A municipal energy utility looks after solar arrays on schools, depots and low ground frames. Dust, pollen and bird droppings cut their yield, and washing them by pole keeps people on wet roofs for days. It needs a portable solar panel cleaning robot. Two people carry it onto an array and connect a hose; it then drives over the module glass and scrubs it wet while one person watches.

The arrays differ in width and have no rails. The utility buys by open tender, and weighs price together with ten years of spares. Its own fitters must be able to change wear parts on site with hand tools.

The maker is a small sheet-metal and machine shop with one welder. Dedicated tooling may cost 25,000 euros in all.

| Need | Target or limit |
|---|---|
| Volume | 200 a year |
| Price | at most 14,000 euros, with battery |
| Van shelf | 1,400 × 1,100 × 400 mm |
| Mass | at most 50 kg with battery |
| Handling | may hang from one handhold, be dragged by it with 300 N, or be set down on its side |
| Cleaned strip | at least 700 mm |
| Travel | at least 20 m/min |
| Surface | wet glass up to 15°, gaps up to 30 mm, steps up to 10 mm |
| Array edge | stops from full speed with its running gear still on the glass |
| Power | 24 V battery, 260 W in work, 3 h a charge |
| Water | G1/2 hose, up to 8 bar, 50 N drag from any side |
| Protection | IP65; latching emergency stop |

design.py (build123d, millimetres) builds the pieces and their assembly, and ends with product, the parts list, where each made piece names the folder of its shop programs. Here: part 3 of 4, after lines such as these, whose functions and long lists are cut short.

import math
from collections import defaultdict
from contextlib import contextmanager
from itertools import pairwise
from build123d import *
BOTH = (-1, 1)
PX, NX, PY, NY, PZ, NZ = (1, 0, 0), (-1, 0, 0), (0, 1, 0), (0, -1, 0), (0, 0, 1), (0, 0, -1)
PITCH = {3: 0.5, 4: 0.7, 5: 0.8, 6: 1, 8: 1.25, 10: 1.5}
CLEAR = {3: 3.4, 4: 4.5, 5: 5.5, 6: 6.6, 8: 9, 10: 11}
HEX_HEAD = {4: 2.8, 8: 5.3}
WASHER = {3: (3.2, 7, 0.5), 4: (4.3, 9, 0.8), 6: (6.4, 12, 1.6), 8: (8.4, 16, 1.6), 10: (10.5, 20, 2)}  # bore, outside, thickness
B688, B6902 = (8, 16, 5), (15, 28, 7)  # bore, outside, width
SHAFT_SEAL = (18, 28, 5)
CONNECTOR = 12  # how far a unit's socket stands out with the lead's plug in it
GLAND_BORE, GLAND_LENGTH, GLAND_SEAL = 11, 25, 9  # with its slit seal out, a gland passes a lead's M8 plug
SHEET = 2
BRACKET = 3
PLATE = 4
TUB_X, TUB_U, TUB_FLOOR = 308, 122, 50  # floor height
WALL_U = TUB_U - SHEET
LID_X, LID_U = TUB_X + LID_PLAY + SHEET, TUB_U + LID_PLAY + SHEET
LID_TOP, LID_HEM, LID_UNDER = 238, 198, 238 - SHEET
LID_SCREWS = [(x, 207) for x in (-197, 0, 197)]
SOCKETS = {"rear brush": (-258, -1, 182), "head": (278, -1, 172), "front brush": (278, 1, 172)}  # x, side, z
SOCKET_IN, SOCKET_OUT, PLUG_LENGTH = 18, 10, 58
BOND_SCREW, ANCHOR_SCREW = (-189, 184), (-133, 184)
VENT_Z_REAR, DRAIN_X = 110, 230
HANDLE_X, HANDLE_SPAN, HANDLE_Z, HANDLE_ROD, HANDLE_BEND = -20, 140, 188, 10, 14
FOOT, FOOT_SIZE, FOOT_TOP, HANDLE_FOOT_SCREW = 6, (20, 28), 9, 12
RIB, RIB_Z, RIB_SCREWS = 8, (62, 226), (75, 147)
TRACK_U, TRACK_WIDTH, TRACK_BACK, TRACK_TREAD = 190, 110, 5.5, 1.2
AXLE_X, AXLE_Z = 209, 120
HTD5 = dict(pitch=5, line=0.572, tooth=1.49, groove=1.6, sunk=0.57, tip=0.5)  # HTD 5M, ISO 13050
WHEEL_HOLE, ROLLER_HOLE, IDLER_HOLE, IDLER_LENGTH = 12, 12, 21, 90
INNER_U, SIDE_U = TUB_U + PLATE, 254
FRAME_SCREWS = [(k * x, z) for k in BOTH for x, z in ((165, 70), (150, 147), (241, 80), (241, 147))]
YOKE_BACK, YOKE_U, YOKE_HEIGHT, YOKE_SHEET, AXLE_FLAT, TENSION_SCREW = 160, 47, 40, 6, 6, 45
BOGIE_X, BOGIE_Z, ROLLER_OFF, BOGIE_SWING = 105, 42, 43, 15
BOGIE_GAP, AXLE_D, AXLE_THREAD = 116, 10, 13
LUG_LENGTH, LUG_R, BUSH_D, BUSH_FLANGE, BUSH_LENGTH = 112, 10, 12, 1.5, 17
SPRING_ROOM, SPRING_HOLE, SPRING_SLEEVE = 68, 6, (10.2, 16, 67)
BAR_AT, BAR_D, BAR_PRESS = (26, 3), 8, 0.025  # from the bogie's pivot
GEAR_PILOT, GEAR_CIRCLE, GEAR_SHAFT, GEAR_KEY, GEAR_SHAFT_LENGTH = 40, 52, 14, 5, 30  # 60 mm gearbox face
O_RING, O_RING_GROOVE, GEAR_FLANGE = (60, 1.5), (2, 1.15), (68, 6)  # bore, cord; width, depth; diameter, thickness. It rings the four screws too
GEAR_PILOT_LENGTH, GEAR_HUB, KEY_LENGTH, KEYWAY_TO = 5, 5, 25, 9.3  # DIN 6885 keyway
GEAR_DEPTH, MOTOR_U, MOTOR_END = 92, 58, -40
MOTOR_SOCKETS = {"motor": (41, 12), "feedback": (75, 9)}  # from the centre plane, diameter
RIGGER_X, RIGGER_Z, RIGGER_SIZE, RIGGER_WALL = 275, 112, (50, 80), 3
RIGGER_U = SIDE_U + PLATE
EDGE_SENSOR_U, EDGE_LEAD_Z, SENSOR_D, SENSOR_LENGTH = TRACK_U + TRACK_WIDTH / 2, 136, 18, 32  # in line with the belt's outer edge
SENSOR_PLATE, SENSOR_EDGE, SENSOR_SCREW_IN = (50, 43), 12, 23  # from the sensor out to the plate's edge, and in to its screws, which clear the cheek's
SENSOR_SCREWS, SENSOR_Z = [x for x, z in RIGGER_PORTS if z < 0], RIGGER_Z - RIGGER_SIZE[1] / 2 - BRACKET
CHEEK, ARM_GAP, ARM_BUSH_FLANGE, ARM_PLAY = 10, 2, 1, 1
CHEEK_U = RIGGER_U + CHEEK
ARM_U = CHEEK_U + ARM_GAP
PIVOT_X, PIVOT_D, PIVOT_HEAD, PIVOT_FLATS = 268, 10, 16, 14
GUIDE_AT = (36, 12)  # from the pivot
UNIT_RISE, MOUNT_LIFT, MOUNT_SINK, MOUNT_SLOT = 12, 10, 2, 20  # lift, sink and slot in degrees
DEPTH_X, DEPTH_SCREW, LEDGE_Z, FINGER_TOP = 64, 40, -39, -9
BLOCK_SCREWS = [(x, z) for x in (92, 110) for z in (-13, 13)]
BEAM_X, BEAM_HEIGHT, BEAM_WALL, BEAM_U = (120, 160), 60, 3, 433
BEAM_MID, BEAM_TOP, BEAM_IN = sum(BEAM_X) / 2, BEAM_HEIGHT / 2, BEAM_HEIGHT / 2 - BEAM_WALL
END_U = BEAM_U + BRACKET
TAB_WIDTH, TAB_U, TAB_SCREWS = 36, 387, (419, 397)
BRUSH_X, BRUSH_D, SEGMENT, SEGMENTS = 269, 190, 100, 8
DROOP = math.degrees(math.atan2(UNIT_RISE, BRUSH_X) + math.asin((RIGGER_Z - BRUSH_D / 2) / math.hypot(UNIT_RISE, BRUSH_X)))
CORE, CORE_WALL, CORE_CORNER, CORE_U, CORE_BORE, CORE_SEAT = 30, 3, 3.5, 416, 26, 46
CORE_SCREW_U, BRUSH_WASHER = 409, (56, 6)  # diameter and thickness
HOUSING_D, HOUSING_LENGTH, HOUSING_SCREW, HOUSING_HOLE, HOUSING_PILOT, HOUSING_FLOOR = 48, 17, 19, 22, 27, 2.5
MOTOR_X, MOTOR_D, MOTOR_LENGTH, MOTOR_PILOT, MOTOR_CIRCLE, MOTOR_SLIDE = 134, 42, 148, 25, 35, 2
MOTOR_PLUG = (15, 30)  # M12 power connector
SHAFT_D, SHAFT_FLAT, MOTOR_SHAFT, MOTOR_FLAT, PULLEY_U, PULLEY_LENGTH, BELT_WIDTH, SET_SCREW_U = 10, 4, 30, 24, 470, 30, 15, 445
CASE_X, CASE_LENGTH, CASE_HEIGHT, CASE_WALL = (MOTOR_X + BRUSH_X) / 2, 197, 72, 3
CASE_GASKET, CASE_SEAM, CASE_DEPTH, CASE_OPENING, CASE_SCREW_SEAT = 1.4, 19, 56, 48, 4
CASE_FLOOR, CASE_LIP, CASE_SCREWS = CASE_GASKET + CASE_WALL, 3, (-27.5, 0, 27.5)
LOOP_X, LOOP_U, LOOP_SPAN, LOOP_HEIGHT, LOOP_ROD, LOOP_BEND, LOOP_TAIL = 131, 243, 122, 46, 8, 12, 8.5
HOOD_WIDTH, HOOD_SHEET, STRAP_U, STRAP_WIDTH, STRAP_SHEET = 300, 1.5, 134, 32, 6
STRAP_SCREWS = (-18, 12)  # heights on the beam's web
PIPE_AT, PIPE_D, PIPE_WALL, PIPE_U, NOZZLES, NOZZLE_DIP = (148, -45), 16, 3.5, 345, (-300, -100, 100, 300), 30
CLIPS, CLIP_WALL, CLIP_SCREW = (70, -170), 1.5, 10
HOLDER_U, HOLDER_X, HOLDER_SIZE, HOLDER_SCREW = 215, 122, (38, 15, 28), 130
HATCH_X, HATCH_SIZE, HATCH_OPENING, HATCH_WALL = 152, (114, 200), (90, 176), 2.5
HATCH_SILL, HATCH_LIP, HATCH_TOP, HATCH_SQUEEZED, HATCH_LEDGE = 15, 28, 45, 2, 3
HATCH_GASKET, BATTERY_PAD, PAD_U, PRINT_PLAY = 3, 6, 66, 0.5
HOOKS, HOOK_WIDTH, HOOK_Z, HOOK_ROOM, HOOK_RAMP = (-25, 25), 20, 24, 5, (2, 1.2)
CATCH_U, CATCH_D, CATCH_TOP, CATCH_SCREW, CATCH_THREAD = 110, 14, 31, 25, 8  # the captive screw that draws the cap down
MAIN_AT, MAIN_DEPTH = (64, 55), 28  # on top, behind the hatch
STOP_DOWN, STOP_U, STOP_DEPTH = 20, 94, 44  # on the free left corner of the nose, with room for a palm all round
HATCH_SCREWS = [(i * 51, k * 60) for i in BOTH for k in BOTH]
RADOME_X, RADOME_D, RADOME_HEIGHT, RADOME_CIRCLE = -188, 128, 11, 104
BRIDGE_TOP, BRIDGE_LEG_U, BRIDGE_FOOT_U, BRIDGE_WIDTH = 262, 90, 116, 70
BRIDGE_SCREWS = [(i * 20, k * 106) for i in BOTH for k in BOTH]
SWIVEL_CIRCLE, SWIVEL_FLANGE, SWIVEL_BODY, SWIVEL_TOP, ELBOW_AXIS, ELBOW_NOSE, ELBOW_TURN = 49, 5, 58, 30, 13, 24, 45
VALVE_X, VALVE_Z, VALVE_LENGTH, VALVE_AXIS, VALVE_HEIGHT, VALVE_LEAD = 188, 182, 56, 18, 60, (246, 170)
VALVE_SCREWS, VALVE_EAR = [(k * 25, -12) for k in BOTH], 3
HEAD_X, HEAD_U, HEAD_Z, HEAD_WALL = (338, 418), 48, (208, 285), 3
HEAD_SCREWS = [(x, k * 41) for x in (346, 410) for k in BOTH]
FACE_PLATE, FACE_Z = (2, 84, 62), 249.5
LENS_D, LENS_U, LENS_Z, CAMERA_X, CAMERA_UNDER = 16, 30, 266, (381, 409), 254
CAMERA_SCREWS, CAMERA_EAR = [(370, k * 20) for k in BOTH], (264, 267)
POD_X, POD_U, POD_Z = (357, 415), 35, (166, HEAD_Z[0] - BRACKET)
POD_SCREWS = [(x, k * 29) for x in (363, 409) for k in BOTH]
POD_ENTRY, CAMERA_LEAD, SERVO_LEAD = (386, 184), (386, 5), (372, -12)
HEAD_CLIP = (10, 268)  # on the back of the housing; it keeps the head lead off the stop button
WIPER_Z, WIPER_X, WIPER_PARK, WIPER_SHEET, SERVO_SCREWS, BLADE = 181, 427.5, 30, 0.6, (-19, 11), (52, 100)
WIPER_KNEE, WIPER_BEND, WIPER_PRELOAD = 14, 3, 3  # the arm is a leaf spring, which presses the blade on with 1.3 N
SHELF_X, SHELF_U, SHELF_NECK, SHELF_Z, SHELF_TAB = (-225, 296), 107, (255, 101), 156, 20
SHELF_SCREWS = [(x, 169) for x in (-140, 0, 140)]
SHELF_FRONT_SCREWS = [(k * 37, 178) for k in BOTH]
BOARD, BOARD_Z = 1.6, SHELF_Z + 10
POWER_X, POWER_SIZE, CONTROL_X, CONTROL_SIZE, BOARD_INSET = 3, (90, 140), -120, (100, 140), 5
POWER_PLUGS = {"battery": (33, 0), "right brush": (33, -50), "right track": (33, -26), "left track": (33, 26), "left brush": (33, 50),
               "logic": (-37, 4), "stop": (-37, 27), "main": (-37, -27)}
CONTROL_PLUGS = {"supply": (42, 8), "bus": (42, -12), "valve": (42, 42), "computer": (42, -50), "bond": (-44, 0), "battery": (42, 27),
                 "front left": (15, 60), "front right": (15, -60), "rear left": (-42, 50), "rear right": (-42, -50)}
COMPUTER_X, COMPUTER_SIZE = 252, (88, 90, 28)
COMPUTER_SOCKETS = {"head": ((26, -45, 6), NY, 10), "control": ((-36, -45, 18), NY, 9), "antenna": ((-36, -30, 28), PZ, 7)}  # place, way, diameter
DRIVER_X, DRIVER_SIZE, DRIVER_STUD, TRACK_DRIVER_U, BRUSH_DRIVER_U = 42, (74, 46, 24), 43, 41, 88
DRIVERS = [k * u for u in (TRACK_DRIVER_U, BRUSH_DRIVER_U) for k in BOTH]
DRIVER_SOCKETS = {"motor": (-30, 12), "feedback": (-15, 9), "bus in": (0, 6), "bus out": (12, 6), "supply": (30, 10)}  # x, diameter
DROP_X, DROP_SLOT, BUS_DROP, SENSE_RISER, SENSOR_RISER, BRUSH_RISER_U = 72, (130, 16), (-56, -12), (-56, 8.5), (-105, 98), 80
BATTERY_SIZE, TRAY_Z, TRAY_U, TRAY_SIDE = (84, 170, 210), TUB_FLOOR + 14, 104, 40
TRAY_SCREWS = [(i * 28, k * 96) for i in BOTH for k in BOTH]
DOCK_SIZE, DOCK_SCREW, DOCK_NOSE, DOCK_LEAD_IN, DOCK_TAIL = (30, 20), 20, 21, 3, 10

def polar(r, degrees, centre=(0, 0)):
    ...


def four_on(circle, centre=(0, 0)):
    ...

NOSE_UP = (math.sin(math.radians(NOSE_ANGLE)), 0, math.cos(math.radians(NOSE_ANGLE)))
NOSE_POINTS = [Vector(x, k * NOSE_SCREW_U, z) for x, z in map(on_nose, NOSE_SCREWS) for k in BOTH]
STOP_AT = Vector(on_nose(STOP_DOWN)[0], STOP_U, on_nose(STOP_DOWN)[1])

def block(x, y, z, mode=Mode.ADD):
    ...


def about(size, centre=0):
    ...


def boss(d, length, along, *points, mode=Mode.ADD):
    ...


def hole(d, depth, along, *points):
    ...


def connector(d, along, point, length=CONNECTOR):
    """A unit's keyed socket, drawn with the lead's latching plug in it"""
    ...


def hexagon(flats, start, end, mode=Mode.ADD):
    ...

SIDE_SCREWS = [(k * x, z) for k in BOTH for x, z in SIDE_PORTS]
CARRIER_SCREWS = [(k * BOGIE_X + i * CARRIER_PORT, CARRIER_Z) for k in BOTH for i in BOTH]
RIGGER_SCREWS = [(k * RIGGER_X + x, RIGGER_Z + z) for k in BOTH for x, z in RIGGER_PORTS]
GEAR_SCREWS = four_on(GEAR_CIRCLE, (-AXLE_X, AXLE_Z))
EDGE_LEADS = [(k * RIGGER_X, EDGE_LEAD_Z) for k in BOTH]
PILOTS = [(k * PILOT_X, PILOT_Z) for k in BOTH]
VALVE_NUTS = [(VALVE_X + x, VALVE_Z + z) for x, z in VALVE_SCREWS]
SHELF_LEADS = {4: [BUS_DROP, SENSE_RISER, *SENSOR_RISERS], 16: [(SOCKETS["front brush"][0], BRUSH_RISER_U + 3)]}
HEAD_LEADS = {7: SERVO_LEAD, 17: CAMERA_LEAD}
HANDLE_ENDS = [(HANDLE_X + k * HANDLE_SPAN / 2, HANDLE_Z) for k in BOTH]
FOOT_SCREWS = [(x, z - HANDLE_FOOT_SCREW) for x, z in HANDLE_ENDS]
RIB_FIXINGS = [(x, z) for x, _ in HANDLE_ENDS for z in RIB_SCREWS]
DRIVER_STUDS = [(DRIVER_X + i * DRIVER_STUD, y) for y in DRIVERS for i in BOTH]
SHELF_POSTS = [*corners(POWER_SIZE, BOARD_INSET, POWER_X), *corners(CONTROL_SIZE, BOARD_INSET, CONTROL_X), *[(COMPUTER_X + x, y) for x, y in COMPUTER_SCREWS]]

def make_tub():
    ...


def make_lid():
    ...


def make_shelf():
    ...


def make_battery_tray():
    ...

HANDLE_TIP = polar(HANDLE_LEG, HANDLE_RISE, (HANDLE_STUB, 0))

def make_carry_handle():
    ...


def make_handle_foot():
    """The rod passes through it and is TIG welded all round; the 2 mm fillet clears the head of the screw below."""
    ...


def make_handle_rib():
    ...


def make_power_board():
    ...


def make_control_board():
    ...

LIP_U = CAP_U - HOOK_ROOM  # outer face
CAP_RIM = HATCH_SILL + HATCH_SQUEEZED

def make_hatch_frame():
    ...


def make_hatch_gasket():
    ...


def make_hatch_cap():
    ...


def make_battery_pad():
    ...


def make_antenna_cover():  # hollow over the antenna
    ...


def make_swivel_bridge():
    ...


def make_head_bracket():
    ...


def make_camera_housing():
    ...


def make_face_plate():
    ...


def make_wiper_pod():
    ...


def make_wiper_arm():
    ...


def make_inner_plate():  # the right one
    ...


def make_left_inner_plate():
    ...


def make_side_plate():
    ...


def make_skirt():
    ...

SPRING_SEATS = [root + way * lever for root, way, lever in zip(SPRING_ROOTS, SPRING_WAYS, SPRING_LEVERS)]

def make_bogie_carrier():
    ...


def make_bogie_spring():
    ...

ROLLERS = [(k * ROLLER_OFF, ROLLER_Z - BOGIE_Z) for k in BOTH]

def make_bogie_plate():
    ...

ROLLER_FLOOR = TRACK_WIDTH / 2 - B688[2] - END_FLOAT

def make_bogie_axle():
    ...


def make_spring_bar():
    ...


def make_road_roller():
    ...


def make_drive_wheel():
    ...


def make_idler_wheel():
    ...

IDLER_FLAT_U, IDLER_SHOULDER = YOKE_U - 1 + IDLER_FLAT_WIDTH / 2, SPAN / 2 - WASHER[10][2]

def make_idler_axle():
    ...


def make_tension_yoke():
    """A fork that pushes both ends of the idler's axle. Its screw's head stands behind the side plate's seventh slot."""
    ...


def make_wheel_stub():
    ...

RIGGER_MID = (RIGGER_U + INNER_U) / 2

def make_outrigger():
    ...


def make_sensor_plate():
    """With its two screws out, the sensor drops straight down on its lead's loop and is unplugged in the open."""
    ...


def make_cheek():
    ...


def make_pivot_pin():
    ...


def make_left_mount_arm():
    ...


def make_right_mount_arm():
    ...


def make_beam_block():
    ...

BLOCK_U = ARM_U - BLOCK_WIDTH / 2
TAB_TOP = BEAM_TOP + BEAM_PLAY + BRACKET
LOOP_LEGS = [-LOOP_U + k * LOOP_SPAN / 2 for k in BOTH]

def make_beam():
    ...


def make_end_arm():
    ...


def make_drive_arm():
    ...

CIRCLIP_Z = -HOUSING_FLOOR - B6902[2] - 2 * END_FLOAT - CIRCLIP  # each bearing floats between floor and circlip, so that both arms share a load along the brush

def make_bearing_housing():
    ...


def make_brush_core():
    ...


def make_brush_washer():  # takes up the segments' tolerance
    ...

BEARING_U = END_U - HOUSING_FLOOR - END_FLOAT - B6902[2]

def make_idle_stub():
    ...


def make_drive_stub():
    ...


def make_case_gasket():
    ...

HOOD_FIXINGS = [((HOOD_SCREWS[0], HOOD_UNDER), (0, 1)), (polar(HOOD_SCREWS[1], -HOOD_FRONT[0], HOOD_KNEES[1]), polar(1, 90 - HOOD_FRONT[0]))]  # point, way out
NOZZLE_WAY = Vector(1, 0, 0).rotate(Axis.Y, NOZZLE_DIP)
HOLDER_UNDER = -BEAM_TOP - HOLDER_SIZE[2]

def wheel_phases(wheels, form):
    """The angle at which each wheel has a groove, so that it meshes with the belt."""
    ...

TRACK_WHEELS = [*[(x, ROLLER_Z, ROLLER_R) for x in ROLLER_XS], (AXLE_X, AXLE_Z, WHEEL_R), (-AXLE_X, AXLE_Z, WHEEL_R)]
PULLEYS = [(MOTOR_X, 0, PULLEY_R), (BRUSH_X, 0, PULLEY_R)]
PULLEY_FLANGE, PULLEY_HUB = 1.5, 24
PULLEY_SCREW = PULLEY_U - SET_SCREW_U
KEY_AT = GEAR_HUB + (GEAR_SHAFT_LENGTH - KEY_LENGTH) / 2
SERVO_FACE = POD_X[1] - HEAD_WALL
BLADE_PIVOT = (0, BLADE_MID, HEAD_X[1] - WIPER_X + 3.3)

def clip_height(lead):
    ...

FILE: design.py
def make_nozzle():
    with BuildPart() as nozzle:
        boss(6, 4, NZ, (0, 0, 0))
        hexagon(8, 0, 9)
        hole(3, 10, PZ, (0, 0, -4))
        hole(1.2, 9, PZ, (0, 0, 0))
        block(about(10), about(1), (8, 9), Mode.SUBTRACT)
    return nozzle.part


def make_valve():
    with BuildPart() as valve:
        block(about(40), about(26), (0, VALVE_AXIS + 10))
        boss(14, VALVE_LENGTH, PX, (-VALVE_LENGTH / 2, 0, VALVE_AXIS))
        boss(26, VALVE_HEIGHT - VALVE_AXIS, PZ, (0, 0, VALVE_AXIS))  # coil
        connector(10, PZ, (0, 0, VALVE_HEIGHT))
        block(about(60), (-17, -7), (0, VALVE_EAR))
        hole(6, VALVE_LENGTH, PX, (-VALVE_LENGTH / 2, 0, VALVE_AXIS))
        hole(CLEAR[4], VALVE_EAR, PZ, *VALVE_SCREWS)
    return valve.part


# ---------------------------------------------------------------- assembly

places, bodies, joins = defaultdict(list), defaultdict(list), []
joints, stops, couples, drives, springs = [], [], [], [], []
cheeks = {}  # by end and side
order = [[]]  # the steps of the robot, then of each group that is being built aside


def at(origin, axis=PZ, x=None):
    return Plane(origin, x_dir=x, z_dir=axis).location


class Rig:
    """Fits copies, in their order of assembly, to one body and in one frame."""

    def __init__(self, body, frame=Location()):
        self.body, self.frame = body, frame

    def point(self, *point):
        return tuple((self.frame * Pos(*point)).position)

    def way(self, way):
        return tuple(round(v, 6) for v in Vector(self.point(*way)) - self.frame.position)

    def on(self, body):
        return Rig(body, self.frame)

    def copy(self, piece, place):
        places[piece].append(self.frame * place)
        bodies[self.body].append(name := f"{piece}-{len(places[piece])}")
        return name

    def put(self, names, way=None, travel=30, **how):
        order[-1].append({"put": names, **({"from": self.way(way), "travel": travel} if way else {}), **how})

    def fit(self, piece, place=Location(), way=None, travel=30, join=None, **how):
        self.put([name := self.copy(piece, place)], way, travel, **how)
        if join:
            joins.append([name, *join])
        return name

    def fasten(self, piece, axis, points, travel=22, pressed_in=None):
        """Screws, nuts and washers, which come along their own axis."""
        self.put(names := [self.copy(piece, at(p, axis)) for p in points], axis, travel)
        joins.extend([name, pressed_in, "press"] for name in names if pressed_in)
        return names

    def bearing(self, size, place, way, inner, outer):
        """inner and outer: the body of each ring, and the copy that it is pressed to, or None where it slides."""
        rings = [self.on(body).copy(f"Bearing {size} {ring} ring", place) for ring, (body, _) in (("inner", inner), ("outer", outer))]
        joins.extend([ring, seat, "press"] for ring, (_, seat) in zip(rings, (inner, outer)) if seat)
        self.put(rings, way, 60)
        return rings

    @contextmanager
    def group(self, name, way, travel, **how):
        order.append([])
        yield
        steps = order.pop()
        order[-1].append({"group": name, "steps": steps})
        self.put(["@" + name], way, travel, **how)

    def hinge(self, name, origin, axis=PY, **more):
        joints.append({"name": name, "type": "hinge", "on": self.body, "moves": name, "at": self.point(*origin), "axis": self.way(axis), **more})
        return self.on(name)


chassis = Rig("chassis")
SIDES = {-1: "right", 1: "left"}


def on_side(s, u, points):
    return [(x, s * u, z) for x, z in points]


def at_height(z, points, x0=0):
    return [(x0 + x, y, z) for x, y in points]


def upright(s, u, thickness, x=0, z=0):
    """Place of a flat piece that stands along the robot, from u outward."""
    return at((x, s * u + (s > 0) * thickness, z), NY, PX)

def toward(k, x, y, z, thickness=0):
    """Place of a piece that lies about y, with its own x toward the robot's end k."""
    return at((x, y + k * thickness / 2, z), (0, -k, 0), (k, 0, 0))


def on_axle(x, y, z, way, phase=0):
    u, v = polar(1, phase)
    return at((x, y, z), (0, way, 0), (u, 0, v))


def fit_gland(point, way, wall, lead):
    gland = chassis.fit("Gland", at(point, way), way)
    chassis.fasten("Gland nut", -Vector(way), [Vector(point) - Vector(way) * wall], 10)
    chassis.fasten(f"Gland seal {lead}", way, [Vector(point) + Vector(way) * (GLAND_LENGTH - GLAND_SEAL)], pressed_in=gland)


def fit_tub():
    tub = chassis.fit("Tub")
    for s in BOTH:
        out, inward = (0, s, 0), (0, -s, 0)
        chassis.fasten("Blind nut M4", inward, on_side(s, WALL_U, LID_SCREWS + VALVE_NUTS * (s > 0)), pressed_in=tub)
        chassis.fasten("Blind nut M5", inward, on_side(s, WALL_U, FRAME_SCREWS), pressed_in=tub)
        for point in on_side(s, WALL_U, PILOTS):
            chassis.fit("Pilot pin", at(point, out), inward, join=(tub, "press"))
        for point in on_side(s, WALL_U, EDGE_LEADS):  # their cap nuts are tightened in the open tub
            fit_gland(point, inward, SHEET, 4)
    fit_gland((VALVE_LEAD[0], TUB_U, VALVE_LEAD[1]), PY, SHEET, 4)
    chassis.fasten("Stud M3", PZ, at_height(TUB_FLOOR, DRIVER_STUDS), pressed_in=tub)
    chassis.fasten("Standoff M4", PZ, at_height(TUB_FLOOR, TRAY_SCREWS, HATCH_X), pressed_in=tub)
    chassis.fit("Drain", at((DRAIN_X, 0, TUB_FLOOR), NZ, PX), NZ)
    chassis.fit("Drain nut", Pos(DRAIN_X, 0, TUB_FLOOR + SHEET), PZ)
    chassis.fasten("Vent", NX, [(-TUB_X, 0, VENT_Z_REAR)])
    chassis.fasten("Thin nut M12", PX, [(SHEET - TUB_X, 0, VENT_Z_REAR)])
    return tub


def fit_bogie(s, k, phases):
    name, x, y, out = f"{SIDES[s]} {'front' if k > 0 else 'rear'} bogie", k * BOGIE_X, s * TRACK_U, (0, s, 0)
    bogie, rollers = chassis.hinge(name, (x, y, BOGIE_Z), range=[-BOGIE_SWING, BOGIE_SWING], holds_by="load"), []
    centres, pivot = [(x + u, BOGIE_Z + v) for u, v in ROLLERS], Rig("chassis", toward(k, x, y, BOGIE_Z))
    plates = [toward(k, x, y + i * s * (BOGIE_GAP + PLATE) / 2, BOGIE_Z, PLATE) for i in BOTH]
    with chassis.group(name, out, 150):
        carrier = pivot.fit("Bogie carrier")
        for i in BOTH:
            chassis.fasten("Bogie bush", (0, i, 0), [(x, y + i * LUG_LENGTH / 2, BOGIE_Z)], pressed_in=carrier)
        with pivot.group(f"{name} spring", NY, 50):
            spring = pivot.fit("Bogie spring")
            pivot.fit("Spring sleeve", Pos(0, 0, -SPRING_SLEEVE[2] / 2), PZ, 75)
        bogie.fit("Bogie axle", on_axle(x, y, BOGIE_Z, s), out, 150)
        with bogie.group(f"{name} inner plate", (0, -s, 0), 150):  # the spring is wound by its long leg and parked before this goes on
            inner_plate = bogie.fit("Bogie plate", plates[0])
            bogie.fit("Spring bar", on_axle(x + k * BAR_AT[0], y, BOGIE_Z + BAR_AT[1], s), out, join=(inner_plate, "press"))
        for n, ((u, z), phase) in enumerate(zip(centres, phases), 1):
            wheel = bogie.hinge(f"{name} roller {n}", (u, y, z))
            with bogie.group(wheel.body, out, 150):
                bogie.fit("Bogie axle", on_axle(u, y, z, s))
                roller = wheel.fit("Road roller", on_axle(u, y, z, s, phase), out, 150)
                for i in BOTH:
                    bogie.bearing(688, on_axle(u, y + i * ROLLER_FLOOR, z, i), (0, i, 0), (name, None), (wheel.body, roller))
                    bogie.fasten("Roller spacer", (0, i, 0), [(u, y + i * (ROLLER_FLOOR + B688[2]), z)])
            rollers.append((wheel.body, roller))
        bogie.fit("Bogie plate", plates[1], out)
        for i in BOTH:
            bogie.fasten("Lock nut M6", (0, i, 0), [(u, y + i * (BOGIE_GAP / 2 + PLATE), z) for u, z in [(x, BOGIE_Z), *centres]])  # tightened to 3 N m
    stops.extend({"joint": name, "at": i * BOGIE_SWING, "between": [inner_plate, carrier]} for i in BOTH)
    springs.append({"copy": spring, "from": ["chassis", pivot.point(*SPRING_SEATS[0])], "to": [name, pivot.point(*SPRING_SEATS[1])]})
    return rollers


def fit_drive(s, phase):
    y, out = s * TRACK_U, (0, s, 0)
    drive = chassis.hinge(f"{SIDES[s]} track", (-AXLE_X, y, AXLE_Z))
    shaft_at = on_axle(-AXLE_X, s * WALL_U, AXLE_Z, s, phase)
    unit = [chassis.copy("Track gearmotor", on_axle(-AXLE_X, s * WALL_U, AXLE_Z, s)), drive.copy("Track gearmotor output", shaft_at)]
    with chassis.group(f"{SIDES[s]} gearmotor", None, 0, path=[(0, -s * (GEAR_HUB + GEAR_SHAFT_LENGTH + 3), 0), (0, 0, 170)]):
        chassis.put(unit)
        chassis.fit("Flange seal", shaft_at * Pos(0, 0, O_RING[1] / 2 - O_RING_GROOVE[1]), out, 50)
    chassis.fasten("Cap screw M5x16", out, on_side(s, INNER_U, GEAR_SCREWS))
    drive.fit("Key", shaft_at * Pos(GEAR_SHAFT / 2 - 0.5, 0, KEY_AT), Vector(1, 0, 0).rotate(Axis.Y, -phase), 6, (unit[1], "press"))
    with chassis.group(drive.body, out, 140):
        wheel = drive.fit("Drive wheel", on_axle(-AXLE_X, y, AXLE_Z, s, phase))
        chassis.bearing(6902, on_axle(-AXLE_X, y + s * (TRACK_WIDTH / 2 - B6902[2]), AXLE_Z, s), out, ("chassis", None), (drive.body, wheel))
        chassis.fit("Wheel stub", on_axle(-AXLE_X, s * SIDE_U, AXLE_Z, s), out)
    drives.append({"joint": drive.body, "by": unit, "rated": 7, "peak": 14, "speed": 720, "brake": True})
    return drive.body, wheel


def fit_track(s):
    side, y, out, inward = SIDES[s], s * TRACK_U, (0, s, 0), (0, -s, 0)
    phases = wheel_phases(TRACK_WHEELS, HTD5)
    with chassis.group(f"{side} track frame", out, 30):  # built on the bench, set on the tub's two pilot pins and screwed on from outside
        chassis.fit("Left inner plate" if s > 0 else "Inner plate", upright(s, TUB_U, PLATE))
        rollers = fit_bogie(s, -1, phases[:2]) + fit_bogie(s, 1, phases[2:4])
        for k in BOTH:
            chassis.fit("Outrigger", at((k * RIGGER_X, s * RIGGER_MID, RIGGER_Z), out, (-s, 0, 0)), out)
        chassis.fasten("Countersunk screw M5x16", inward, on_side(s, TUB_U, SIDE_SCREWS + CARRIER_SCREWS + RIGGER_SCREWS))
    chassis.fasten("Cap screw M5x12", out, on_side(s, INNER_U, FRAME_SCREWS))
    chassis.fasten("Cap screw M5x14", out, on_side(s, INNER_U, RIB_FIXINGS))
    for k in BOTH:
        x, u = k * RIGGER_X, s * EDGE_SENSOR_U
        with chassis.group(f"{side} {'front' if k > 0 else 'rear'} edge sensor", NZ, 50):
            chassis.fit("Sensor plate", Pos(x, u, SENSOR_Z) * Rot(0, 0, 90 - 90 * s))
            chassis.fasten("Edge sensor", NZ, [(x, u, SENSOR_Z)], 50)
        chassis.fasten("Cap screw M4x10", NZ, [(x + off, u - s * SENSOR_SCREW_IN, SENSOR_Z) for off in SENSOR_SCREWS])

    drive, wheel = fit_drive(s, phases[5])
    idler = chassis.hinge(f"{side} idler", (AXLE_X, y, AXLE_Z))
    chassis.fasten("Tension screw", PX, [(YOKE_BACK - HEX_HEAD[8], y, AXLE_Z)], TENSION_SCREW)  # with a nylon locking patch
    with chassis.group(idler.body, out, 150):
        chassis.fit("Idler axle", on_axle(AXLE_X, y, AXLE_Z, s, -90))
        idler_wheel = idler.fit("Idler wheel", on_axle(AXLE_X, y, AXLE_Z, s, phases[4]), out, 150)
        for i in BOTH:
            chassis.bearing(6902, on_axle(AXLE_X, y + i * (IDLER_LENGTH / 2 - B6902[2]), AXLE_Z, i), (0, i, 0), ("chassis", None), (idler.body, idler_wheel))
            chassis.fasten("Idler spacer", (0, i, 0), [(AXLE_X, y + i * IDLER_LENGTH / 2, AXLE_Z)], 45)
        chassis.fit("Tension yoke", Pos(AXLE_X, y, AXLE_Z), NX, 45)
        chassis.fasten("Washer M10", out, [(AXLE_X, y + s * IDLER_SHOULDER, AXLE_Z)])
    track = chassis.fit("Track", at((0, y, 0), NY, PX), in_place="wound")  # endless: slipped on from the side with the idler let back
    couples.extend({"follows": body, "drive": drive, "between": [copy, wheel], "belt": track} for body, copy in [(idler.body, idler_wheel), *rollers])

    face = SIDE_U + PLATE
    chassis.fit("Side plate", upright(s, SIDE_U, PLATE), out)
    chassis.fit("Skirt", upright(s, SIDE_U, PLATE), out)
    chassis.fasten("Cap screw M5x16", out, on_side(s, face, SIDE_SCREWS + CARRIER_SCREWS))
    for x, size, fastener in ((-AXLE_X, 8, "Button screw M8x16"), (AXLE_X, 10, "Lock nut M10")):
        chassis.fasten(f"Washer M{size}", out, [(x, s * face, AXLE_Z)])
        chassis.fasten(fastener, out, [(x, s * (face + WASHER[size][2]), AXLE_Z)])
    for k in BOTH:
        cheeks[k, s] = chassis.fit("Cheek", toward(k, k * PIVOT_X, s * (RIGGER_U + CHEEK / 2), RIGGER_Z, CHEEK), out)
    chassis.fasten("Countersunk screw M5x20", out, on_side(s, CHEEK_U, RIGGER_SCREWS))
    return rollers


def fit_handles(tub):
    for s in BOTH:
        out, inward, frame = (0, s, 0), (0, -s, 0), at((HANDLE_X, s * TUB_U, HANDLE_Z), PZ, (s, 0, 0))
        for x, _ in HANDLE_ENDS:  # bedded in sealant, like the screws that go into them
            chassis.fit("Handle rib", at((x, s * WALL_U, 0), PZ, (-s, 0, 0)), inward, join=(tub, "glue"))
        with chassis.group(f"{SIDES[s]} handle", out, 30):
            handle = chassis.fit("Carry handle", frame)
            for x, z in HANDLE_ENDS:
                chassis.fit("Handle foot", toward(s, x, s * (TUB_U + FOOT / 2), z, FOOT), inward, join=(handle, "weld"))
            chassis.fit("Grip", frame * at((0, *HANDLE_TIP), PX, PZ), PZ, join=(handle, "glue"))
        chassis.fasten("Cap screw M5x16", out, on_side(s, TUB_U + FOOT, FOOT_SCREWS))
        chassis.fasten("Countersunk screw M5x20", inward, on_side(s, WALL_U - RIB, HANDLE_ENDS))


def fit_electrics():
    floor = TUB_FLOOR + SHEET
    for y in DRIVERS:
        chassis.fit("Motor driver", Pos(DRIVER_X, y, floor), path=[(0, 0, 45), (0, -y, 0), (0, 0, 145)])
    chassis.fasten("Lock nut M3", PZ, at_height(floor + 3, DRIVER_STUDS))
    with chassis.group("battery tray", PZ, 170):
        tray = chassis.fit("Battery tray", Pos(HATCH_X, 0, TRAY_Z))
        ears = [(0, k * DOCK_SCREW) for k in BOTH]
        chassis.fasten("Clinch nut M4", NZ, at_height(TRAY_Z, ears, HATCH_X), pressed_in=tray)
        chassis.fit("Battery dock", Pos(HATCH_X, 0, TRAY_Z + SHEET), PZ)
        chassis.fasten("Button screw M4x8", PZ, at_height(TRAY_Z + SHEET + 3, ears, HATCH_X))
    chassis.fasten("Button screw M4x8", PZ, at_height(TRAY_Z + SHEET, TRAY_SCREWS, HATCH_X))
    for name, (x, s, z) in SOCKETS.items():
        chassis.fasten("Head socket" if name == "head" else "Socket", (0, s, 0), [(x, s * TUB_U, z)])
        chassis.fasten("Panel nut", (0, -s, 0), [(x, s * WALL_U, z)])
    chassis.fasten("Sealing screw", NY, on_side(-1, TUB_U, [BOND_SCREW]))
    chassis.fasten("Lock nut M4", PY, on_side(-1, WALL_U, [BOND_SCREW]))
    x, z = ANCHOR_SCREW  # holds the antenna's lead where its loop to the lid begins
    chassis.fasten("Sealing screw M4x10", NY, [(x, -TUB_U, z)])
    chassis.fit("Cable clip 3", at((x, -WALL_U, z + CLIP_SCREW), PY, NZ), PY)
    chassis.fasten("Lock nut M4", PY, [(x, 2 - WALL_U, z)])
    chassis.fit("Valve", at((VALVE_X, TUB_U, VALVE_Z), PY, NX), PY)
    chassis.fasten("Cap screw M4x10", PY, on_side(1, TUB_U + VALVE_EAR, VALVE_NUTS), 40)
    with chassis.group("shelf", None, 0, path=[(-16, 0, 0), (0, 0, 90)]):
        shelf = chassis.fit("Shelf")
        for s in BOTH:
            chassis.fasten("Clinch nut M4", (0, -s, 0), on_side(s, WALL_U - SHEET, SHELF_SCREWS), 8, shelf)
        chassis.fasten("Clinch nut M4", NX, [(TUB_X - 2 * SHEET, y, z) for y, z in SHELF_FRONT_SCREWS], 8, shelf)
        for size, points in SHELF_LEADS.items():
            chassis.fasten(f"Grommet {size}", PZ, at_height(SHELF_Z + SHEET, points), 8)
        chassis.fit("Edge strip", Pos(DROP_X, 0, SHELF_Z), in_place="wound")  # cut to length and pushed onto the edge
        chassis.fasten("Standoff M3", PZ, at_height(SHELF_Z, SHELF_POSTS), pressed_in=shelf)
        for piece, x in (("Power board", POWER_X), ("Control board", CONTROL_X), ("Vision computer", COMPUTER_X)):
            chassis.fit(piece, Pos(x, 0, BOARD_Z), PZ)
        chassis.fasten("Button screw M3x8", PZ, at_height(BOARD_Z + BOARD, SHELF_POSTS))
    for s in BOTH:
        chassis.fasten("Sealing screw", (0, s, 0), on_side(s, TUB_U, SHELF_SCREWS))
    chassis.fasten("Sealing screw", PX, [(TUB_X, y, z) for y, z in SHELF_FRONT_SCREWS])


def fit_head():
    wiper = chassis.hinge("wiper", (WIPER_X, 0, WIPER_Z), PX, range=[-2 * WIPER_PARK, 0])
    shaft_at = at((SERVO_FACE, 0, WIPER_Z), PX, PY)
    parked = shaft_at * Rot(0, 0, WIPER_PARK)
    arm_at = parked * Pos(0, 0, WIPER_X - SERVO_FACE)
    with chassis.group("head", NOSE_UP, 30):
        chassis.fit("Head bracket")
        for size, point in HEAD_LEADS.items():
            chassis.fasten(f"Grommet {size}", PZ, at_height(HEAD_Z[0], [point]), 8)
        with chassis.group("wiper pod", NZ, 30):
            chassis.fit("Wiper pod")
            fit_gland((POD_ENTRY[0], POD_U, POD_ENTRY[1]), PY, HEAD_WALL, 7)  # the cord grip of the head lead
            unit = [chassis.copy("Wiper servo", shaft_at), wiper.copy("Wiper servo output", parked)]
            chassis.put(unit, path=[(-17, 0, 0), (0, 0, 45)])
            chassis.fasten("Button screw M3x8", PX, [(POD_X[1], y, WIPER_Z) for y in SERVO_SCREWS])
        chassis.fasten("Tapping screw", PZ, at_height(HEAD_Z[0], POD_SCREWS))
        with chassis.group("camera housing", PZ, 30):
            housing = chassis.fit("Camera housing")
            chassis.fit("Face plate", at((HEAD_X[1] - FACE_PLATE[0], 0, FACE_Z), PX, PY), PX, join=(housing, "glue"))
            chassis.fit("Stereo camera", path=[(-5.5, 0, 0), (0, 0, -20), (-9, 0, 0), (0, 0, -60)])
            chassis.fasten("Tapping screw", NZ, at_height(CAMERA_EAR[0], CAMERA_SCREWS))
            chassis.fit("Cable clip 7", at((HEAD_X[0], *HEAD_CLIP), NX, NZ), NX)
            chassis.fasten("Tapping screw", NX, [(HEAD_X[0] - 2, HEAD_CLIP[0], HEAD_CLIP[1] - CLIP_SCREW)])
        chassis.fasten("Tapping screw", NZ, at_height(POD_Z[1], HEAD_SCREWS))
        with chassis.group("wiper", PX, 30):
            arm = wiper.fit("Wiper arm", arm_at)
            leaf = Rig(wiper.body, arm_at)
            blade = [leaf.copy("Wiper clip", Location()), leaf.hinge("wiper blade", BLADE_PIVOT, PX, range=[-1, 1], slack=True).copy("Wiper blade", Location())]
            leaf.put(blade, (0, *polar(1, -WIPER_BEND)), 35)
            joins.append([blade[0], arm, "press"])
        wiper.fasten("Washer M3", PX, [(WIPER_X + WIPER_SHEET, 0, WIPER_Z)])
        wiper.fasten("Button screw M3x8", PX, [(WIPER_X + WIPER_SHEET + WASHER[3][2], 0, WIPER_Z)])
    drives.append({"joint": "wiper", "by": unit, "rated": 0.3, "peak": 0.6, "speed": 300})


def fit_lid():
    swivel, catch = chassis.hinge("swivel", (0, 0, BRIDGE_TOP), PZ), (HATCH_X, CATCH_U)
    with chassis.group("lid", PZ, 60):
        lid = chassis.fit("Lid")
        chassis.fasten("Blind nut M5", NZ, at_height(LID_UNDER, BRIDGE_SCREWS), pressed_in=lid)
        chassis.fasten("Blind nut M5", -Vector(NOSE_UP), [p - Vector(NOSE_UP) * SHEET for p in NOSE_POINTS], pressed_in=lid)
        chassis.fit("Lid seal", join=(lid, "glue"), in_place="wound")
        for piece, point, way in (("Stop button", STOP_AT, Vector(NOSE_UP)), ("Main switch", Vector(*MAIN_AT, LID_TOP), Vector(PZ))):
            chassis.fasten(piece, way, [point], STOP_DEPTH + 2)
            chassis.fasten("Panel nut", -way, [point - way * SHEET], STOP_DEPTH + 2)
        frame = chassis.fit("Hatch frame", Pos(HATCH_X, 0, LID_TOP), PZ, join=(lid, "glue"))  # bedded in sealant
        chassis.fasten("Insert M5x10", PZ, [(*catch, LID_TOP + CAP_RIM)], pressed_in=frame)  # melted in
        chassis.fit("Hatch gasket", Pos(HATCH_X, 0, LID_TOP + HATCH_SILL), PZ, join=(frame, "glue"))
        chassis.fasten("Grommet 4", PZ, [(RADOME_X, 0, LID_TOP)], 8)
        chassis.fit("Antenna", Pos(RADOME_X, 0, LID_TOP), PZ, join=(lid, "glue"))
        chassis.fit("Antenna cover", Pos(RADOME_X, 0, LID_TOP), PZ, join=(lid, "glue"))  # bedded in sealant
        chassis.fasten("Tapping screw", NZ, at_height(LID_UNDER, HATCH_SCREWS, HATCH_X) + at_height(LID_UNDER, four_on(RADOME_CIRCLE), RADOME_X))
        with chassis.group("bridge", PZ, 30):
            bridge = chassis.fit("Swivel bridge", Pos(0, 0, LID_TOP))
            chassis.fasten("Clinch nut M4", NZ, at_height(BRIDGE_TOP - BRACKET, four_on(SWIVEL_CIRCLE)), pressed_in=bridge)
            chassis.put([chassis.copy("Swivel body", Pos(0, 0, BRIDGE_TOP)), swivel.copy("Swivel rotor", Pos(0, 0, BRIDGE_TOP))], PZ)
            chassis.fasten("Cap screw M4x10", PZ, at_height(BRIDGE_TOP + SWIVEL_FLANGE, four_on(SWIVEL_CIRCLE)), 100)
            chassis.fit("Elbow", at((0, 0, BRIDGE_TOP), NZ, (*polar(1, ELBOW_TURN), 0)), NZ)
        chassis.fasten("Button screw M5x10", PZ, at_height(LID_TOP + BRACKET, BRIDGE_SCREWS))
        fit_head()
        chassis.fasten("Cap screw M5x10", NOSE_UP, [p + Vector(NOSE_UP) * BRACKET for p in NOSE_POINTS])
    for s in BOTH:
        chassis.fasten("Lid screw", (0, s, 0), on_side(s, LID_U, LID_SCREWS))
    chassis.fit("Battery", Pos(HATCH_X, 0, TRAY_Z + SHEET), PZ, 230)
    hooked = {"at": (HATCH_X, -LIP_U - PRINT_PLAY - HOOK_RAMP[0], LID_TOP + HOOK_Z), "axis": PX, "angle": 2}
    with chassis.group("hatch cap", None, 0, turn=hooked, path=[(0, PRINT_PLAY - HOOK_ROOM, 0), (0, 0, 40)]):
        cap = chassis.fit("Hatch cap", Pos(HATCH_X, 0, LID_TOP))
        chassis.fasten("Insert M5x6", PZ, [(*catch, LID_TOP + CATCH_TOP)], pressed_in=cap)
        for s in BOTH:
            chassis.fit("Battery pad", at((HATCH_X, s * PAD_U, LID_TOP + HATCH_TOP - HATCH_WALL), NZ, PX), NZ, 40, (cap, "glue"))
    chassis.fasten("Thumb screw", PZ, [(*catch, LID_TOP + CATCH_TOP)], 30)


def fit_spray_and_hood(unit, beam):
    holders = [(HOLDER_SCREW, s * HOLDER_U) for s in BOTH]
    unit.fasten("Clinch nut M5", PZ, at_height(-BEAM_IN, holders), 8, beam)
    x, z = PIPE_AT
    with unit.group("spray pipe", NZ, 30):
        unit.fit("Spray pipe", at((x, 0, z), NOZZLE_WAY.cross(Vector(PY)), NOZZLE_WAY))
        for s in BOTH:
            unit.fit("Pipe holder", Pos(0, s * HOLDER_U, 0), (0, s, 0), 150)
        unit.fasten("Set screw M5x5", NZ, [(x, y, z - PIPE_D / 2 - 5) for _, y in holders])
        unit.put([unit.copy("Nozzle", at(Vector(x, y, z) + NOZZLE_WAY * PIPE_D / 2, NOZZLE_WAY, PY)) for y in NOZZLES], NOZZLE_WAY)  # the fans lie along the brush
        unit.fasten("Pipe plug", NY, [(x, -PIPE_U, z)])
        unit.fit("Elbow", at((x, PIPE_U, z), PY, NX), PY)
    unit.fasten("Cap screw M5x35", NZ, at_height(HOLDER_UNDER, holders), 40)
    for s in BOTH:
        unit.fit("Hood strap", Pos(0, s * STRAP_U, 0), PZ, 70)
    unit.fasten("Cap screw M5x8", NX, [(BEAM_X[1] - BEAM_WALL, s * STRAP_U, z) for s in BOTH for z in STRAP_SCREWS], 45)
    unit.fit("Hood", way=PZ)
    for (x, z), (u, v) in HOOD_FIXINGS:
        unit.fasten("Cap screw M4x6", (u, 0, v), [(x + u * HOOD_SHEET, s * STRAP_U, z + v * HOOD_SHEET) for s in BOTH])


def fit_brush_unit(k):
    end, facing = "front" if k > 0 else "rear", Rig("chassis", Rot(0, 0, 90 - 90 * k))
    mount = facing.hinge(f"{end} mount", (PIVOT_X, 0, RIGGER_Z), range=[-MOUNT_LIFT, MOUNT_SINK], holds_by="load")
    unit = Rig(mount.body, facing.frame * Pos(PIVOT_X, 0, RIGGER_Z) * Rot(0, DROOP, 0) * Pos(0, 0, UNIT_RISE))
    brush, motor = unit.hinge(f"{end} brush", (BRUSH_X, 0, 0)), unit.hinge(f"{end} brush motor", (MOTOR_X, -END_U, 0))
    phases, case = wheel_phases(PULLEYS, HTD5), at((CASE_X, -END_U - BRACKET, 0), NY, PX)
    tabs = [(BEAM_MID, s * u) for s in BOTH for u in TAB_SCREWS]
    across = Vector(1, 0, 0).rotate(Axis.Y, -phases[1])
    with facing.group(f"{end} brush unit", PX, 120):
        beam = unit.fit("Beam")
        for i in BOTH:
            unit.fasten("Clinch nut M5", (0, 0, -i), at_height(i * BEAM_IN, tabs), 8, beam)
        with unit.group(f"{end} loop handle", PZ, 20):
            unit.fit("Loop handle", at((LOOP_X, -LOOP_U, BEAM_TOP), PZ, PY))
            unit.put([unit.copy("Thin nut M8", Pos(LOOP_X, y, BEAM_TOP)) for y in LOOP_LEGS], NZ, 20)
        unit.fasten("Thin nut M8", NZ, [(LOOP_X, y, BEAM_IN) for y in LOOP_LEGS], 10)
        for y in CLIPS:
            unit.fit("Cable clip", at((BEAM_X[1] - BEAM_WALL, y, 0), NX, PZ), NX, 45)
        unit.fasten("Cap screw M4x12", NX, [(BEAM_X[1] - BEAM_WALL - 2, y, CLIP_SCREW) for y in CLIPS], 45)
        unit.fasten("Lock nut M4", PX, [(BEAM_X[1], y, CLIP_SCREW) for y in CLIPS])
        for s in BOTH:
            unit.fit("Beam block", Pos(0, s * BLOCK_U, 0), NX, 50)
            for i in BOTH:
                unit.fasten("Cap screw M6x12", (0, 0, i), [(BEAM_MID, s * BLOCK_U, i * BEAM_TOP)])
            with unit.group(f"{end} {SIDES[s]} depth screw", PZ, 35):
                depth_screw = unit.fit("Set screw M6x40", Pos(DEPTH_X, s * BLOCK_U, LEDGE_Z + DEPTH_SCREW))
                unit.fit("Thin nut M6", Pos(DEPTH_X, s * BLOCK_U, FINGER_TOP), NZ, 35)
            arm = unit.fit(f"{SIDES[s].title()} mount arm", Pos(0, s * ARM_U, 0), (0, s, 0))
            unit.fasten("Cap screw M5x16", (0, s, 0), on_side(s, ARM_U + BRACKET, BLOCK_SCREWS))
            unit.fasten("Arm bush", (0, -s, 0), [(0, s * ARM_U, -UNIT_RISE)], pressed_in=arm)
        with unit.group(brush.body, PX, 60):
            brush.fit("Brush core", on_axle(BRUSH_X, 0, 0, 1, phases[1]))
            for n in range(SEGMENTS):
                brush.fit("Brush segment", on_axle(BRUSH_X, (n + 0.5 - SEGMENTS / 2) * SEGMENT, 0, 1, phases[1] + 90 * n), PY, 2 * CORE_U + 20 - n * SEGMENT)
            for s in BOTH:
                out, inward = (0, s, 0), (0, -s, 0)
                brush.fit("Brush washer", on_axle(BRUSH_X, s * SEGMENTS * SEGMENT / 2, 0, s, phases[1]), out)
                with unit.group(f"{end} {SIDES[s]} bearing", out, 70):
                    housing = unit.fit("Bearing housing", on_axle(BRUSH_X, s * END_U, 0, s))
                    ring, _ = unit.bearing(6902, on_axle(BRUSH_X, s * BEARING_U, 0, s), inward, (brush.body, None), (unit.body, None))
                    unit.fit("Circlip", on_axle(BRUSH_X, s * (END_U + CIRCLIP_Z), 0, s), inward)
                    unit.fit("Shaft seal", on_axle(BRUSH_X, s * (END_U - HOUSING_LENGTH + SHAFT_SEAL[2]), 0, -s), inward, join=(housing, "press"))
                    brush.fit("Idle stub" if s > 0 else "Drive stub", on_axle(BRUSH_X, s * CORE_U, 0, s, phases[1]), inward, 70, (ring, "press"))  # the ring rests on a tube meanwhile
                for i in BOTH:  # their heads keep the segments on, too
                    brush.fasten("Cap screw M5x10", across * i, [Vector(BRUSH_X, s * CORE_SCREW_U, 0) + across * (i * CORE / 2)], 100)
        unit.fit("End arm", on_axle(0, END_U, 0, 1), PY, 60)
        unit.fasten("Bearing cap", PY, [(BRUSH_X, END_U + BRACKET, 0)], pressed_in=housing)
        with unit.group(f"{end} drive arm", NY, 160):
            drive_arm = unit.fit("Drive arm", on_axle(0, -END_U, 0, -1))
            unit.fasten("Clinch nut M4", PY, [(CASE_X + x, -END_U, 0) for x in CASE_SCREWS], pressed_in=drive_arm)
            pair = [unit.copy("Brush gearmotor", on_axle(MOTOR_X, -END_U, 0, -1)), motor.copy("Brush gearmotor output", on_axle(MOTOR_X, -END_U, 0, -1, phases[0]))]
            unit.put(pair, PY, 60)
            for piece, lift in (("Washer M4", 0), ("Hex screw M4x10", WASHER[4][2])):  # a spanner reaches them behind the pulley
                unit.fasten(piece, NY, on_side(-1, END_U + BRACKET + lift, four_on(MOTOR_CIRCLE, (MOTOR_X, 0))))
        for i in BOTH:
            unit.fasten("Cap screw M5x10", (0, 0, i), at_height(i * TAB_TOP, tabs))
            unit.fasten("Cap screw M5x16", (0, i, 0), on_side(i, END_U + BRACKET, [(BRUSH_X, n * HOUSING_SCREW) for n in BOTH]))
        seats = [(rig, on_axle(x, -PULLEY_U, 0, 1, phase), phase) for rig, (x, _, _), phase in zip((motor, brush), PULLEYS, phases)]
        with unit.group(f"{end} belt", NY, 40):
            pulleys = [rig.fit("Pulley", place, NY, 40) for rig, place, _ in seats]
            belt = unit.fit("Brush belt", on_axle(0, PULLEY_FLANGE + 1 + BELT_WIDTH - PULLEY_U, 0, -1), in_place="wound")  # endless: laid round the loose pulleys
        for rig, place, phase in seats:
            rig.fit("Set screw M5x8", place * at((SHAFT_FLAT + 8, 0, PULLEY_SCREW), PX), Vector(1, 0, 0).rotate(Axis.Y, -phase), 12)
        with unit.group(f"{end} case base", NY, 45):
            base = unit.fit("Case base", case)
            unit.fit("Case gasket", case, PY, join=(base, "glue"))
        unit.fit("Case cover", case, NY, 60)
        unit.fasten("Cap screw M4x10", NY, [(CASE_X + x, -END_U - BRACKET - CASE_SCREW_SEAT, 0) for x in CASE_SCREWS], 70)
        if k > 0:
            fit_spray_and_hood(unit, beam)
    for s in BOTH:
        _, guide = facing.fasten("Pivot pin", (0, s, 0), [(PIVOT_X + x, s * CHEEK_U, RIGGER_Z + z) for x, z in ((0, 0), GUIDE_AT)])
    stops.append({"joint": mount.body, "at": MOUNT_SINK, "between": [depth_screw, cheeks[k, k]]})
    stops.append({"joint": mount.body, "at": -MOUNT_LIFT, "between": [arm, guide]})
    couples.append({"follows": motor.body, "drive": brush.body, "between": pulleys, "belt": belt})
    drives.append({"joint": brush.body, "by": pair, "rated": 2.8, "peak": 7, "speed": 1716})
    return unit


def fit_plugs():
    for name, (x, s, z) in SOCKETS.items():
        chassis.fasten("Head plug" if name == "head" else "Plug", (0, s, 0), [(x, s * TUB_U, z)])
    x, s, z = SOCKETS["rear brush"]
    chassis.fit("Plug boot", at((x, s * PLUG_TIP, z), (0, s, 0)), (0, s, 0), join=("Plug-1", "glue"))  # pushed onto the plug's cap nut and glued; the overlap is not drawn


PLUG_TIP = TUB_U + PLUG_LENGTH + 4

def cable(d, finish, *corners):
    """A cable through rounded corners. A corner is a point on the chassis, or (rig, point); a fourth number is its radius, if more than three diameters."""
    held = [c if isinstance(c[0], Rig) else (chassis, c) for c in corners]
    points = [Vector(rig.point(*p[:3])) for rig, p in held]
    ways = [(b - a).normalized() for a, b in pairwise(points)]
    through = [(held[0][0].body, points[0], ways[0])]
    for (rig, corner), point, a, b in zip(held[1:], points[1:], ways, ways[1:]):
        back = max([3.2 * d, *corner[3:]]) * math.tan(math.radians(a.get_angle(b)) / 2)
        through += [(rig.body, point - a * back, a), (rig.body, point + b * back, b)]
    through.append((held[-1][0].body, points[-1], ways[-1]))
    kept = through[:1] + [b for a, b in pairwise(through) if (b[1] - a[1]).dot(a[2]) > 0.5]
    return {"d": d, "finish": finish, "through": [[body, tuple(p), tuple(way)] for body, p, way in kept]}


def harness(front, rear):
    black, red, grey, hose = "black rubber", "red plastic", "grey plastic", "black plastic"
    pads, socket_u, dock = BOARD_Z + BOARD, TUB_U - SOCKET_IN, (HATCH_X - DOCK_SIZE[0] / 2, TRAY_Z - 3.5)
    power = {name: (POWER_X + x, y) for name, (x, y) in POWER_PLUGS.items()}
    control = {name: (CONTROL_X + x, y) for name, (x, y) in CONTROL_PLUGS.items()}
    computer = {name: tuple(Vector(COMPUTER_X, 0, BOARD_Z) + Vector(point) + Vector(way) * CONNECTOR) for name, (point, way, _) in COMPUTER_SOCKETS.items()}

    def down(plug, z):
        return [(*plug, z), (*plug, pads)]

    def up(plug, z):
        return down(plug, z)[::-1]

    def to_driver(y, socket, z):
        x = DRIVER_X + DRIVER_SOCKETS[socket][0]
        return [(x, y, z), (x, y, TUB_FLOOR + SHEET + DRIVER_SIZE[2] + CONNECTOR)]

    def from_driver(y, socket, z):
        return to_driver(y, socket, z)[::-1]

    def from_sensor(x, s):
        """A loop in the outrigger, with 100 mm to spare."""
        loop = [(0, 0, SENSOR_Z + SENSOR_LENGTH + CONNECTOR), (0, 0, 142), (0, -68, 142), (-15, -68, 108), (-15, -20, 108), (15, -20, 108), (15, -70, 108), (0, -97, EDGE_LEAD_Z)]
        return [(x + off, s * (EDGE_SENSOR_U + u), z) for off, u, z in loop]

    leads = []
    for s, side in SIDES.items():
        y = s * 3.6
        leads.append(cable(5, red if s > 0 else black, (dock[0], y, dock[1]), (DROP_X, y, dock[1]), (DROP_X, y, 202), *down((power["battery"][0], y), 202)))
        for load, u in (("track", TRACK_DRIVER_U), ("brush", BRUSH_DRIVER_U)):
            plug = power[f"{side} {load}"]
            leads.append(cable(5, black, *up(plug, 200), (DROP_X, plug[1], 200), (DROP_X, plug[1], 142), *to_driver(s * u, "supply", 104)))
        motor, feedback = [(MOTOR_END + CONNECTOR, s * u, AXLE_Z) for u, _ in MOTOR_SOCKETS.values()]
        leads.append(cable(6, black, *from_driver(s * TRACK_DRIVER_U, "motor", AXLE_Z), motor))
        rise = from_driver(s * TRACK_DRIVER_U, "feedback", AXLE_Z)
        leads.append(cable(5, grey, *rise, (rise[0][0], *feedback[1:]), feedback))
        x, y = SENSOR_RISER[0], s * SENSOR_RISER[1]
        leads.append(cable(4, black, *from_sensor(RIGGER_X, s), (RIGGER_X, s * 81, EDGE_LEAD_Z), (240, s * 81, EDGE_LEAD_Z), (210, y, EDGE_LEAD_Z), (x, y, EDGE_LEAD_Z),
                           (x, y, 194), *down(control[f"front {side}"], 194)))
        plug = control[f"rear {side}"]
        leads.append(cable(4, black, *from_sensor(-RIGGER_X, s), (-RIGGER_X, plug[1], EDGE_LEAD_Z), (-RIGGER_X, plug[1], 194), *down(plug, 194)))
    chain = sorted(DRIVERS)
    leads.append(cable(3, grey, *up(control["bus"], 190), (*BUS_DROP, 190), (*BUS_DROP, 112), (DRIVER_X, BUS_DROP[1], 112), *to_driver(chain[0], "bus in", 112)))
    leads += [cable(3, grey, *from_driver(a, "bus out", 100), *to_driver(b, "bus in", 100)) for a, b in pairwise(chain)]
    leads.append(cable(3, grey, (dock[0], SENSE_RISER[1], dock[1]), (*SENSE_RISER, dock[1]), (*SENSE_RISER, 186), *down(control["battery"], 186)))
    leads.append(cable(4, black, *up(power["logic"], 194), *down(control["supply"], 194)))
    stop = STOP_AT - Vector(NOSE_UP) * (STOP_DEPTH / 2)
    for name, (x, y, z), loop in (("stop", tuple(stop), -150), ("main", (*MAIN_AT, 219), -130)):  # the leads to the lid have loops, so that it lifts off and lies beside the tub
        leads.append(cable(4, black, (x - 10, y, z), (loop, y, z), (loop, power[name][1], z), *down(power[name], z)))
    x, y, z = computer["antenna"]
    anchor = [(ANCHOR_SCREW[0] + off, clip_height(3) - WALL_U, ANCHOR_SCREW[1] + CLIP_SCREW) for off in about(24)]
    leads.append(cable(3, black, (RADOME_X, 0, LID_TOP + 2.5), (RADOME_X, 0, 218), (-280, 30, 218), (-280, -98, 218), (-180, -98, 218), *anchor, (-104, -98, 218), (x, -98, 218), (x, y, 218), (x, y, z)))
    coil = TUB_U + VALVE_HEIGHT + CONNECTOR
    leads.append(cable(4, black, (VALVE_X, coil, VALVE_Z), (VALVE_X, coil + 15, VALVE_Z), (VALVE_LEAD[0], coil + 15, VALVE_LEAD[1]), (VALVE_LEAD[0], 98, VALVE_LEAD[1]), (VALVE_X, 98, 188),
                       (control["valve"][0], 98, 188), *down(control["valve"], 188)))
    leads.append(cable(3, "green plastic", (BOND_SCREW[0], 4 - WALL_U, BOND_SCREW[1]), (BOND_SCREW[0], 0, BOND_SCREW[1]), *down(control["bond"], BOND_SCREW[1])))
    x, y, z = computer["control"]
    leads.append(cable(4, grey, *up(control["computer"], 190), (control["computer"][0], -100, 190), (x, -100, z), (x, y, z)))

    x, _, z = SOCKETS["head"]
    camera = CAMERA_UNDER - CONNECTOR
    leads.append(cable(6, grey, computer["head"], (x, -socket_u, z)))
    clipped = [(HEAD_X[0] - clip_height(7), y, HEAD_CLIP[1]) for y in (-10, 52)]
    leads.append(cable(7, black, (x, -PLUG_TIP, z), (x, -216, z), (322, -214, 203), (320, -70, 272, 160), *clipped, (392, 126, 248, 46),
                       (POD_ENTRY[0], 134, POD_ENTRY[1], 32), (*CAMERA_LEAD, POD_ENTRY[1]), (*CAMERA_LEAD, camera)))
    y = SERVO_LEAD[1]
    leads.append(cable(2.5, black, (SERVO_FACE - 30, y, WIPER_Z), (*SERVO_LEAD, WIPER_Z), (*SERVO_LEAD, 216), (CAMERA_LEAD[0], y, 232), (CAMERA_LEAD[0], y, camera)))

    def to_motor(unit):
        x, end = BEAM_X[1] - BEAM_WALL - clip_height(6), MOTOR_LENGTH + MOTOR_PLUG[1] - END_U
        return [(unit, (x, CLIPS[0] + 25, 0)), (unit, (x, CLIPS[1] - 20, 0)), (unit, (MOTOR_X, end + 20, 0)), (unit, (MOTOR_X, end, 0))]

    x, _, z = SOCKETS["front brush"]
    leads.append(cable(6, black, *from_driver(BRUSH_DRIVER_U, "motor", 112), (45, 104, 112), (x - 50, 104, 112), (x, BRUSH_RISER_U, 112), (x, BRUSH_RISER_U, z), (x, socket_u, z)))
    leads.append(cable(6, black, (x, PLUG_TIP, z), (x, 214, z), (338, 212, 206, 50), (412, 200, 172, 34), (352, 175, 124), *to_motor(front)))
    x, _, z = SOCKETS["rear brush"]
    leads.append(cable(6, black, *from_driver(-BRUSH_DRIVER_U, "motor", 110), (-40, -98, 110), (-90, -98, 68), (x + 45, -98, 68), (x, -BRUSH_RISER_U, 68), (x, -BRUSH_RISER_U, z), (x, -socket_u, z)))
    leads.append(cable(6, grey, (x, -PLUG_TIP, z), (x, -215, z), (x, -305, 200), (-305, -305, 196), (-318, -205, 166), (-352, -160, 124), *to_motor(rear)))

    z, y, (x, knee) = BRIDGE_TOP - ELBOW_AXIS, TUB_U + VALVE_AXIS, polar(57, ELBOW_TURN)
    leads.append(cable(8, hose, (*polar(ELBOW_NOSE, ELBOW_TURN), z), (x, knee, z), (x, y, z), (110, y, VALVE_Z), (VALVE_X - VALVE_LENGTH / 2, y, VALVE_Z)))
    inlet = (PIPE_U + ELBOW_AXIS, PIPE_AT[1])
    leads.append(cable(8, hose, (VALVE_X + VALVE_LENGTH / 2, y, VALVE_Z), (224, y, VALVE_Z), (250, y, 196), (326, y, 196), (342, 185, 66), (front, (90, *inlet)), (front, (PIPE_AT[0] - ELBOW_NOSE, *inlet))))
    return leads


def copies(piece, shape):
    return [shape.moved(place) for place in places[piece]]


def made(material, finish, *names):
    return {name: {"folder": name.lower().replace(" ", "_"), "material": material, "finish": finish} for name in names}


def bought(name, finish, grams, *threads, **more):
    return {"bought": name, "finish": finish, "grams": grams, **({"threads": list(threads)} if threads else {}), **more}


def thread(male, d, pitch, start, end):
    return {"male": male, "d": d, "pitch": pitch, "from": start, "to": end}


def threads_in(size, points, depth):
    return [thread(False, size, PITCH[size], (x, y, 0), (x, y, depth)) for x, y in points]


if __name__ == "__main__":
    fit_handles(fit_tub())
    road_rollers = fit_track(-1) + fit_track(1)
    fit_electrics()
    fit_lid()
    front_unit, rear_unit = fit_brush_unit(1), fit_brush_unit(-1)
    fit_plugs()

    assembly = Compound(children=[
        *copies("Tub", make_tub()),  # Tub
        *copies("Lid", make_lid()),  # Lid
        *copies("Shelf", make_shelf()),  # Shelf
        *copies("Battery tray", make_battery_tray()),  # Battery tray
        *copies("Carry handle", make_carry_handle()),  # Carry handle
        *copies("Handle foot", make_handle_foot()),  # Handle foot
        *copies("Handle rib", make_handle_rib()),  # Handle rib
        *copies("Power board", make_power_board()),  # Power board
        *copies("Control board", make_control_board()),  # Control board
        *copies("Hatch frame", make_hatch_frame()),  # Hatch frame
        *copies("Hatch gasket", make_hatch_gasket()),  # Hatch gasket
        *copies("Hatch cap", make_hatch_cap()),  # Hatch cap
        *copies("Battery pad", make_battery_pad()),  # Battery pad
        *copies("Antenna cover", make_antenna_cover()),  # Antenna cover
        *copies("Swivel bridge", make_swivel_bridge()),  # Swivel bridge
        *copies("Head bracket", make_head_bracket()),  # Head bracket
        *copies("Camera housing", make_camera_housing()),  # Camera housing
        *copies("Face plate", make_face_plate()),  # Face plate
        *copies("Wiper pod", make_wiper_pod()),  # Wiper pod
        *copies("Wiper arm", make_wiper_arm()),  # Wiper arm
        *copies("Inner plate", make_inner_plate()),  # Inner plate
        *copies("Left inner plate", make_left_inner_plate()),  # Left inner plate
        *copies("Side plate", make_side_plate()),  # Side plate
        *copies("Skirt", make_skirt()),  # Skirt
        *copies("Bogie carrier", make_bogie_carrier()),  # Bogie carrier
        *copies("Bogie plate", make_bogie_plate()),  # Bogie plate
        *copies("Bogie axle", make_bogie_axle()),  # Bogie axle
        *copies("Bogie spring", make_bogie_spring()),  # Bogie spring
        *copies("Spring bar", make_spring_bar()),  # Spring bar
        *copies("Road roller", make_road_roller()),  # Road roller
        *copies("Drive wheel", make_drive_wheel()),  # Drive wheel
        *copies("Idler wheel", make_idler_wheel()),  # Idler wheel
        *copies("Idler axle", make_idler_axle()),  # Idler axle
        *copies("Tension yoke", make_tension_yoke()),  # Tension yoke
        *copies("Wheel stub", make_wheel_stub()),  # Wheel stub
        *copies("Outrigger", make_outrigger()),  # Outrigger
        *copies("Sensor plate", make_sensor_plate()),  # Sensor plate
        *copies("Cheek", make_cheek()),  # Cheek
        *copies("Pivot pin", make_pivot_pin()),  # Pivot pin
        *copies("Left mount arm", make_left_mount_arm()),  # Left mount arm
        *copies("Right mount arm", make_right_mount_arm()),  # Right mount arm
        *copies("Beam block", make_beam_block()),  # Beam block
        *copies("Beam", make_beam()),  # Beam
        *copies("End arm", make_end_arm()),  # End arm
        *copies("Drive arm", make_drive_arm()),  # Drive arm
        *copies("Bearing housing", make_bearing_housing()),  # Bearing housing
        *copies("Brush core", make_brush_core()),  # Brush core
        *copies("Brush washer", make_brush_washer()),  # Brush washer
        *copies("Idle stub", make_idle_stub()),  # Idle stub
        *copies("Drive stub", make_drive_stub()),  # Drive stub
        *copies("Case gasket", make_case_gasket()),  # Case gasket
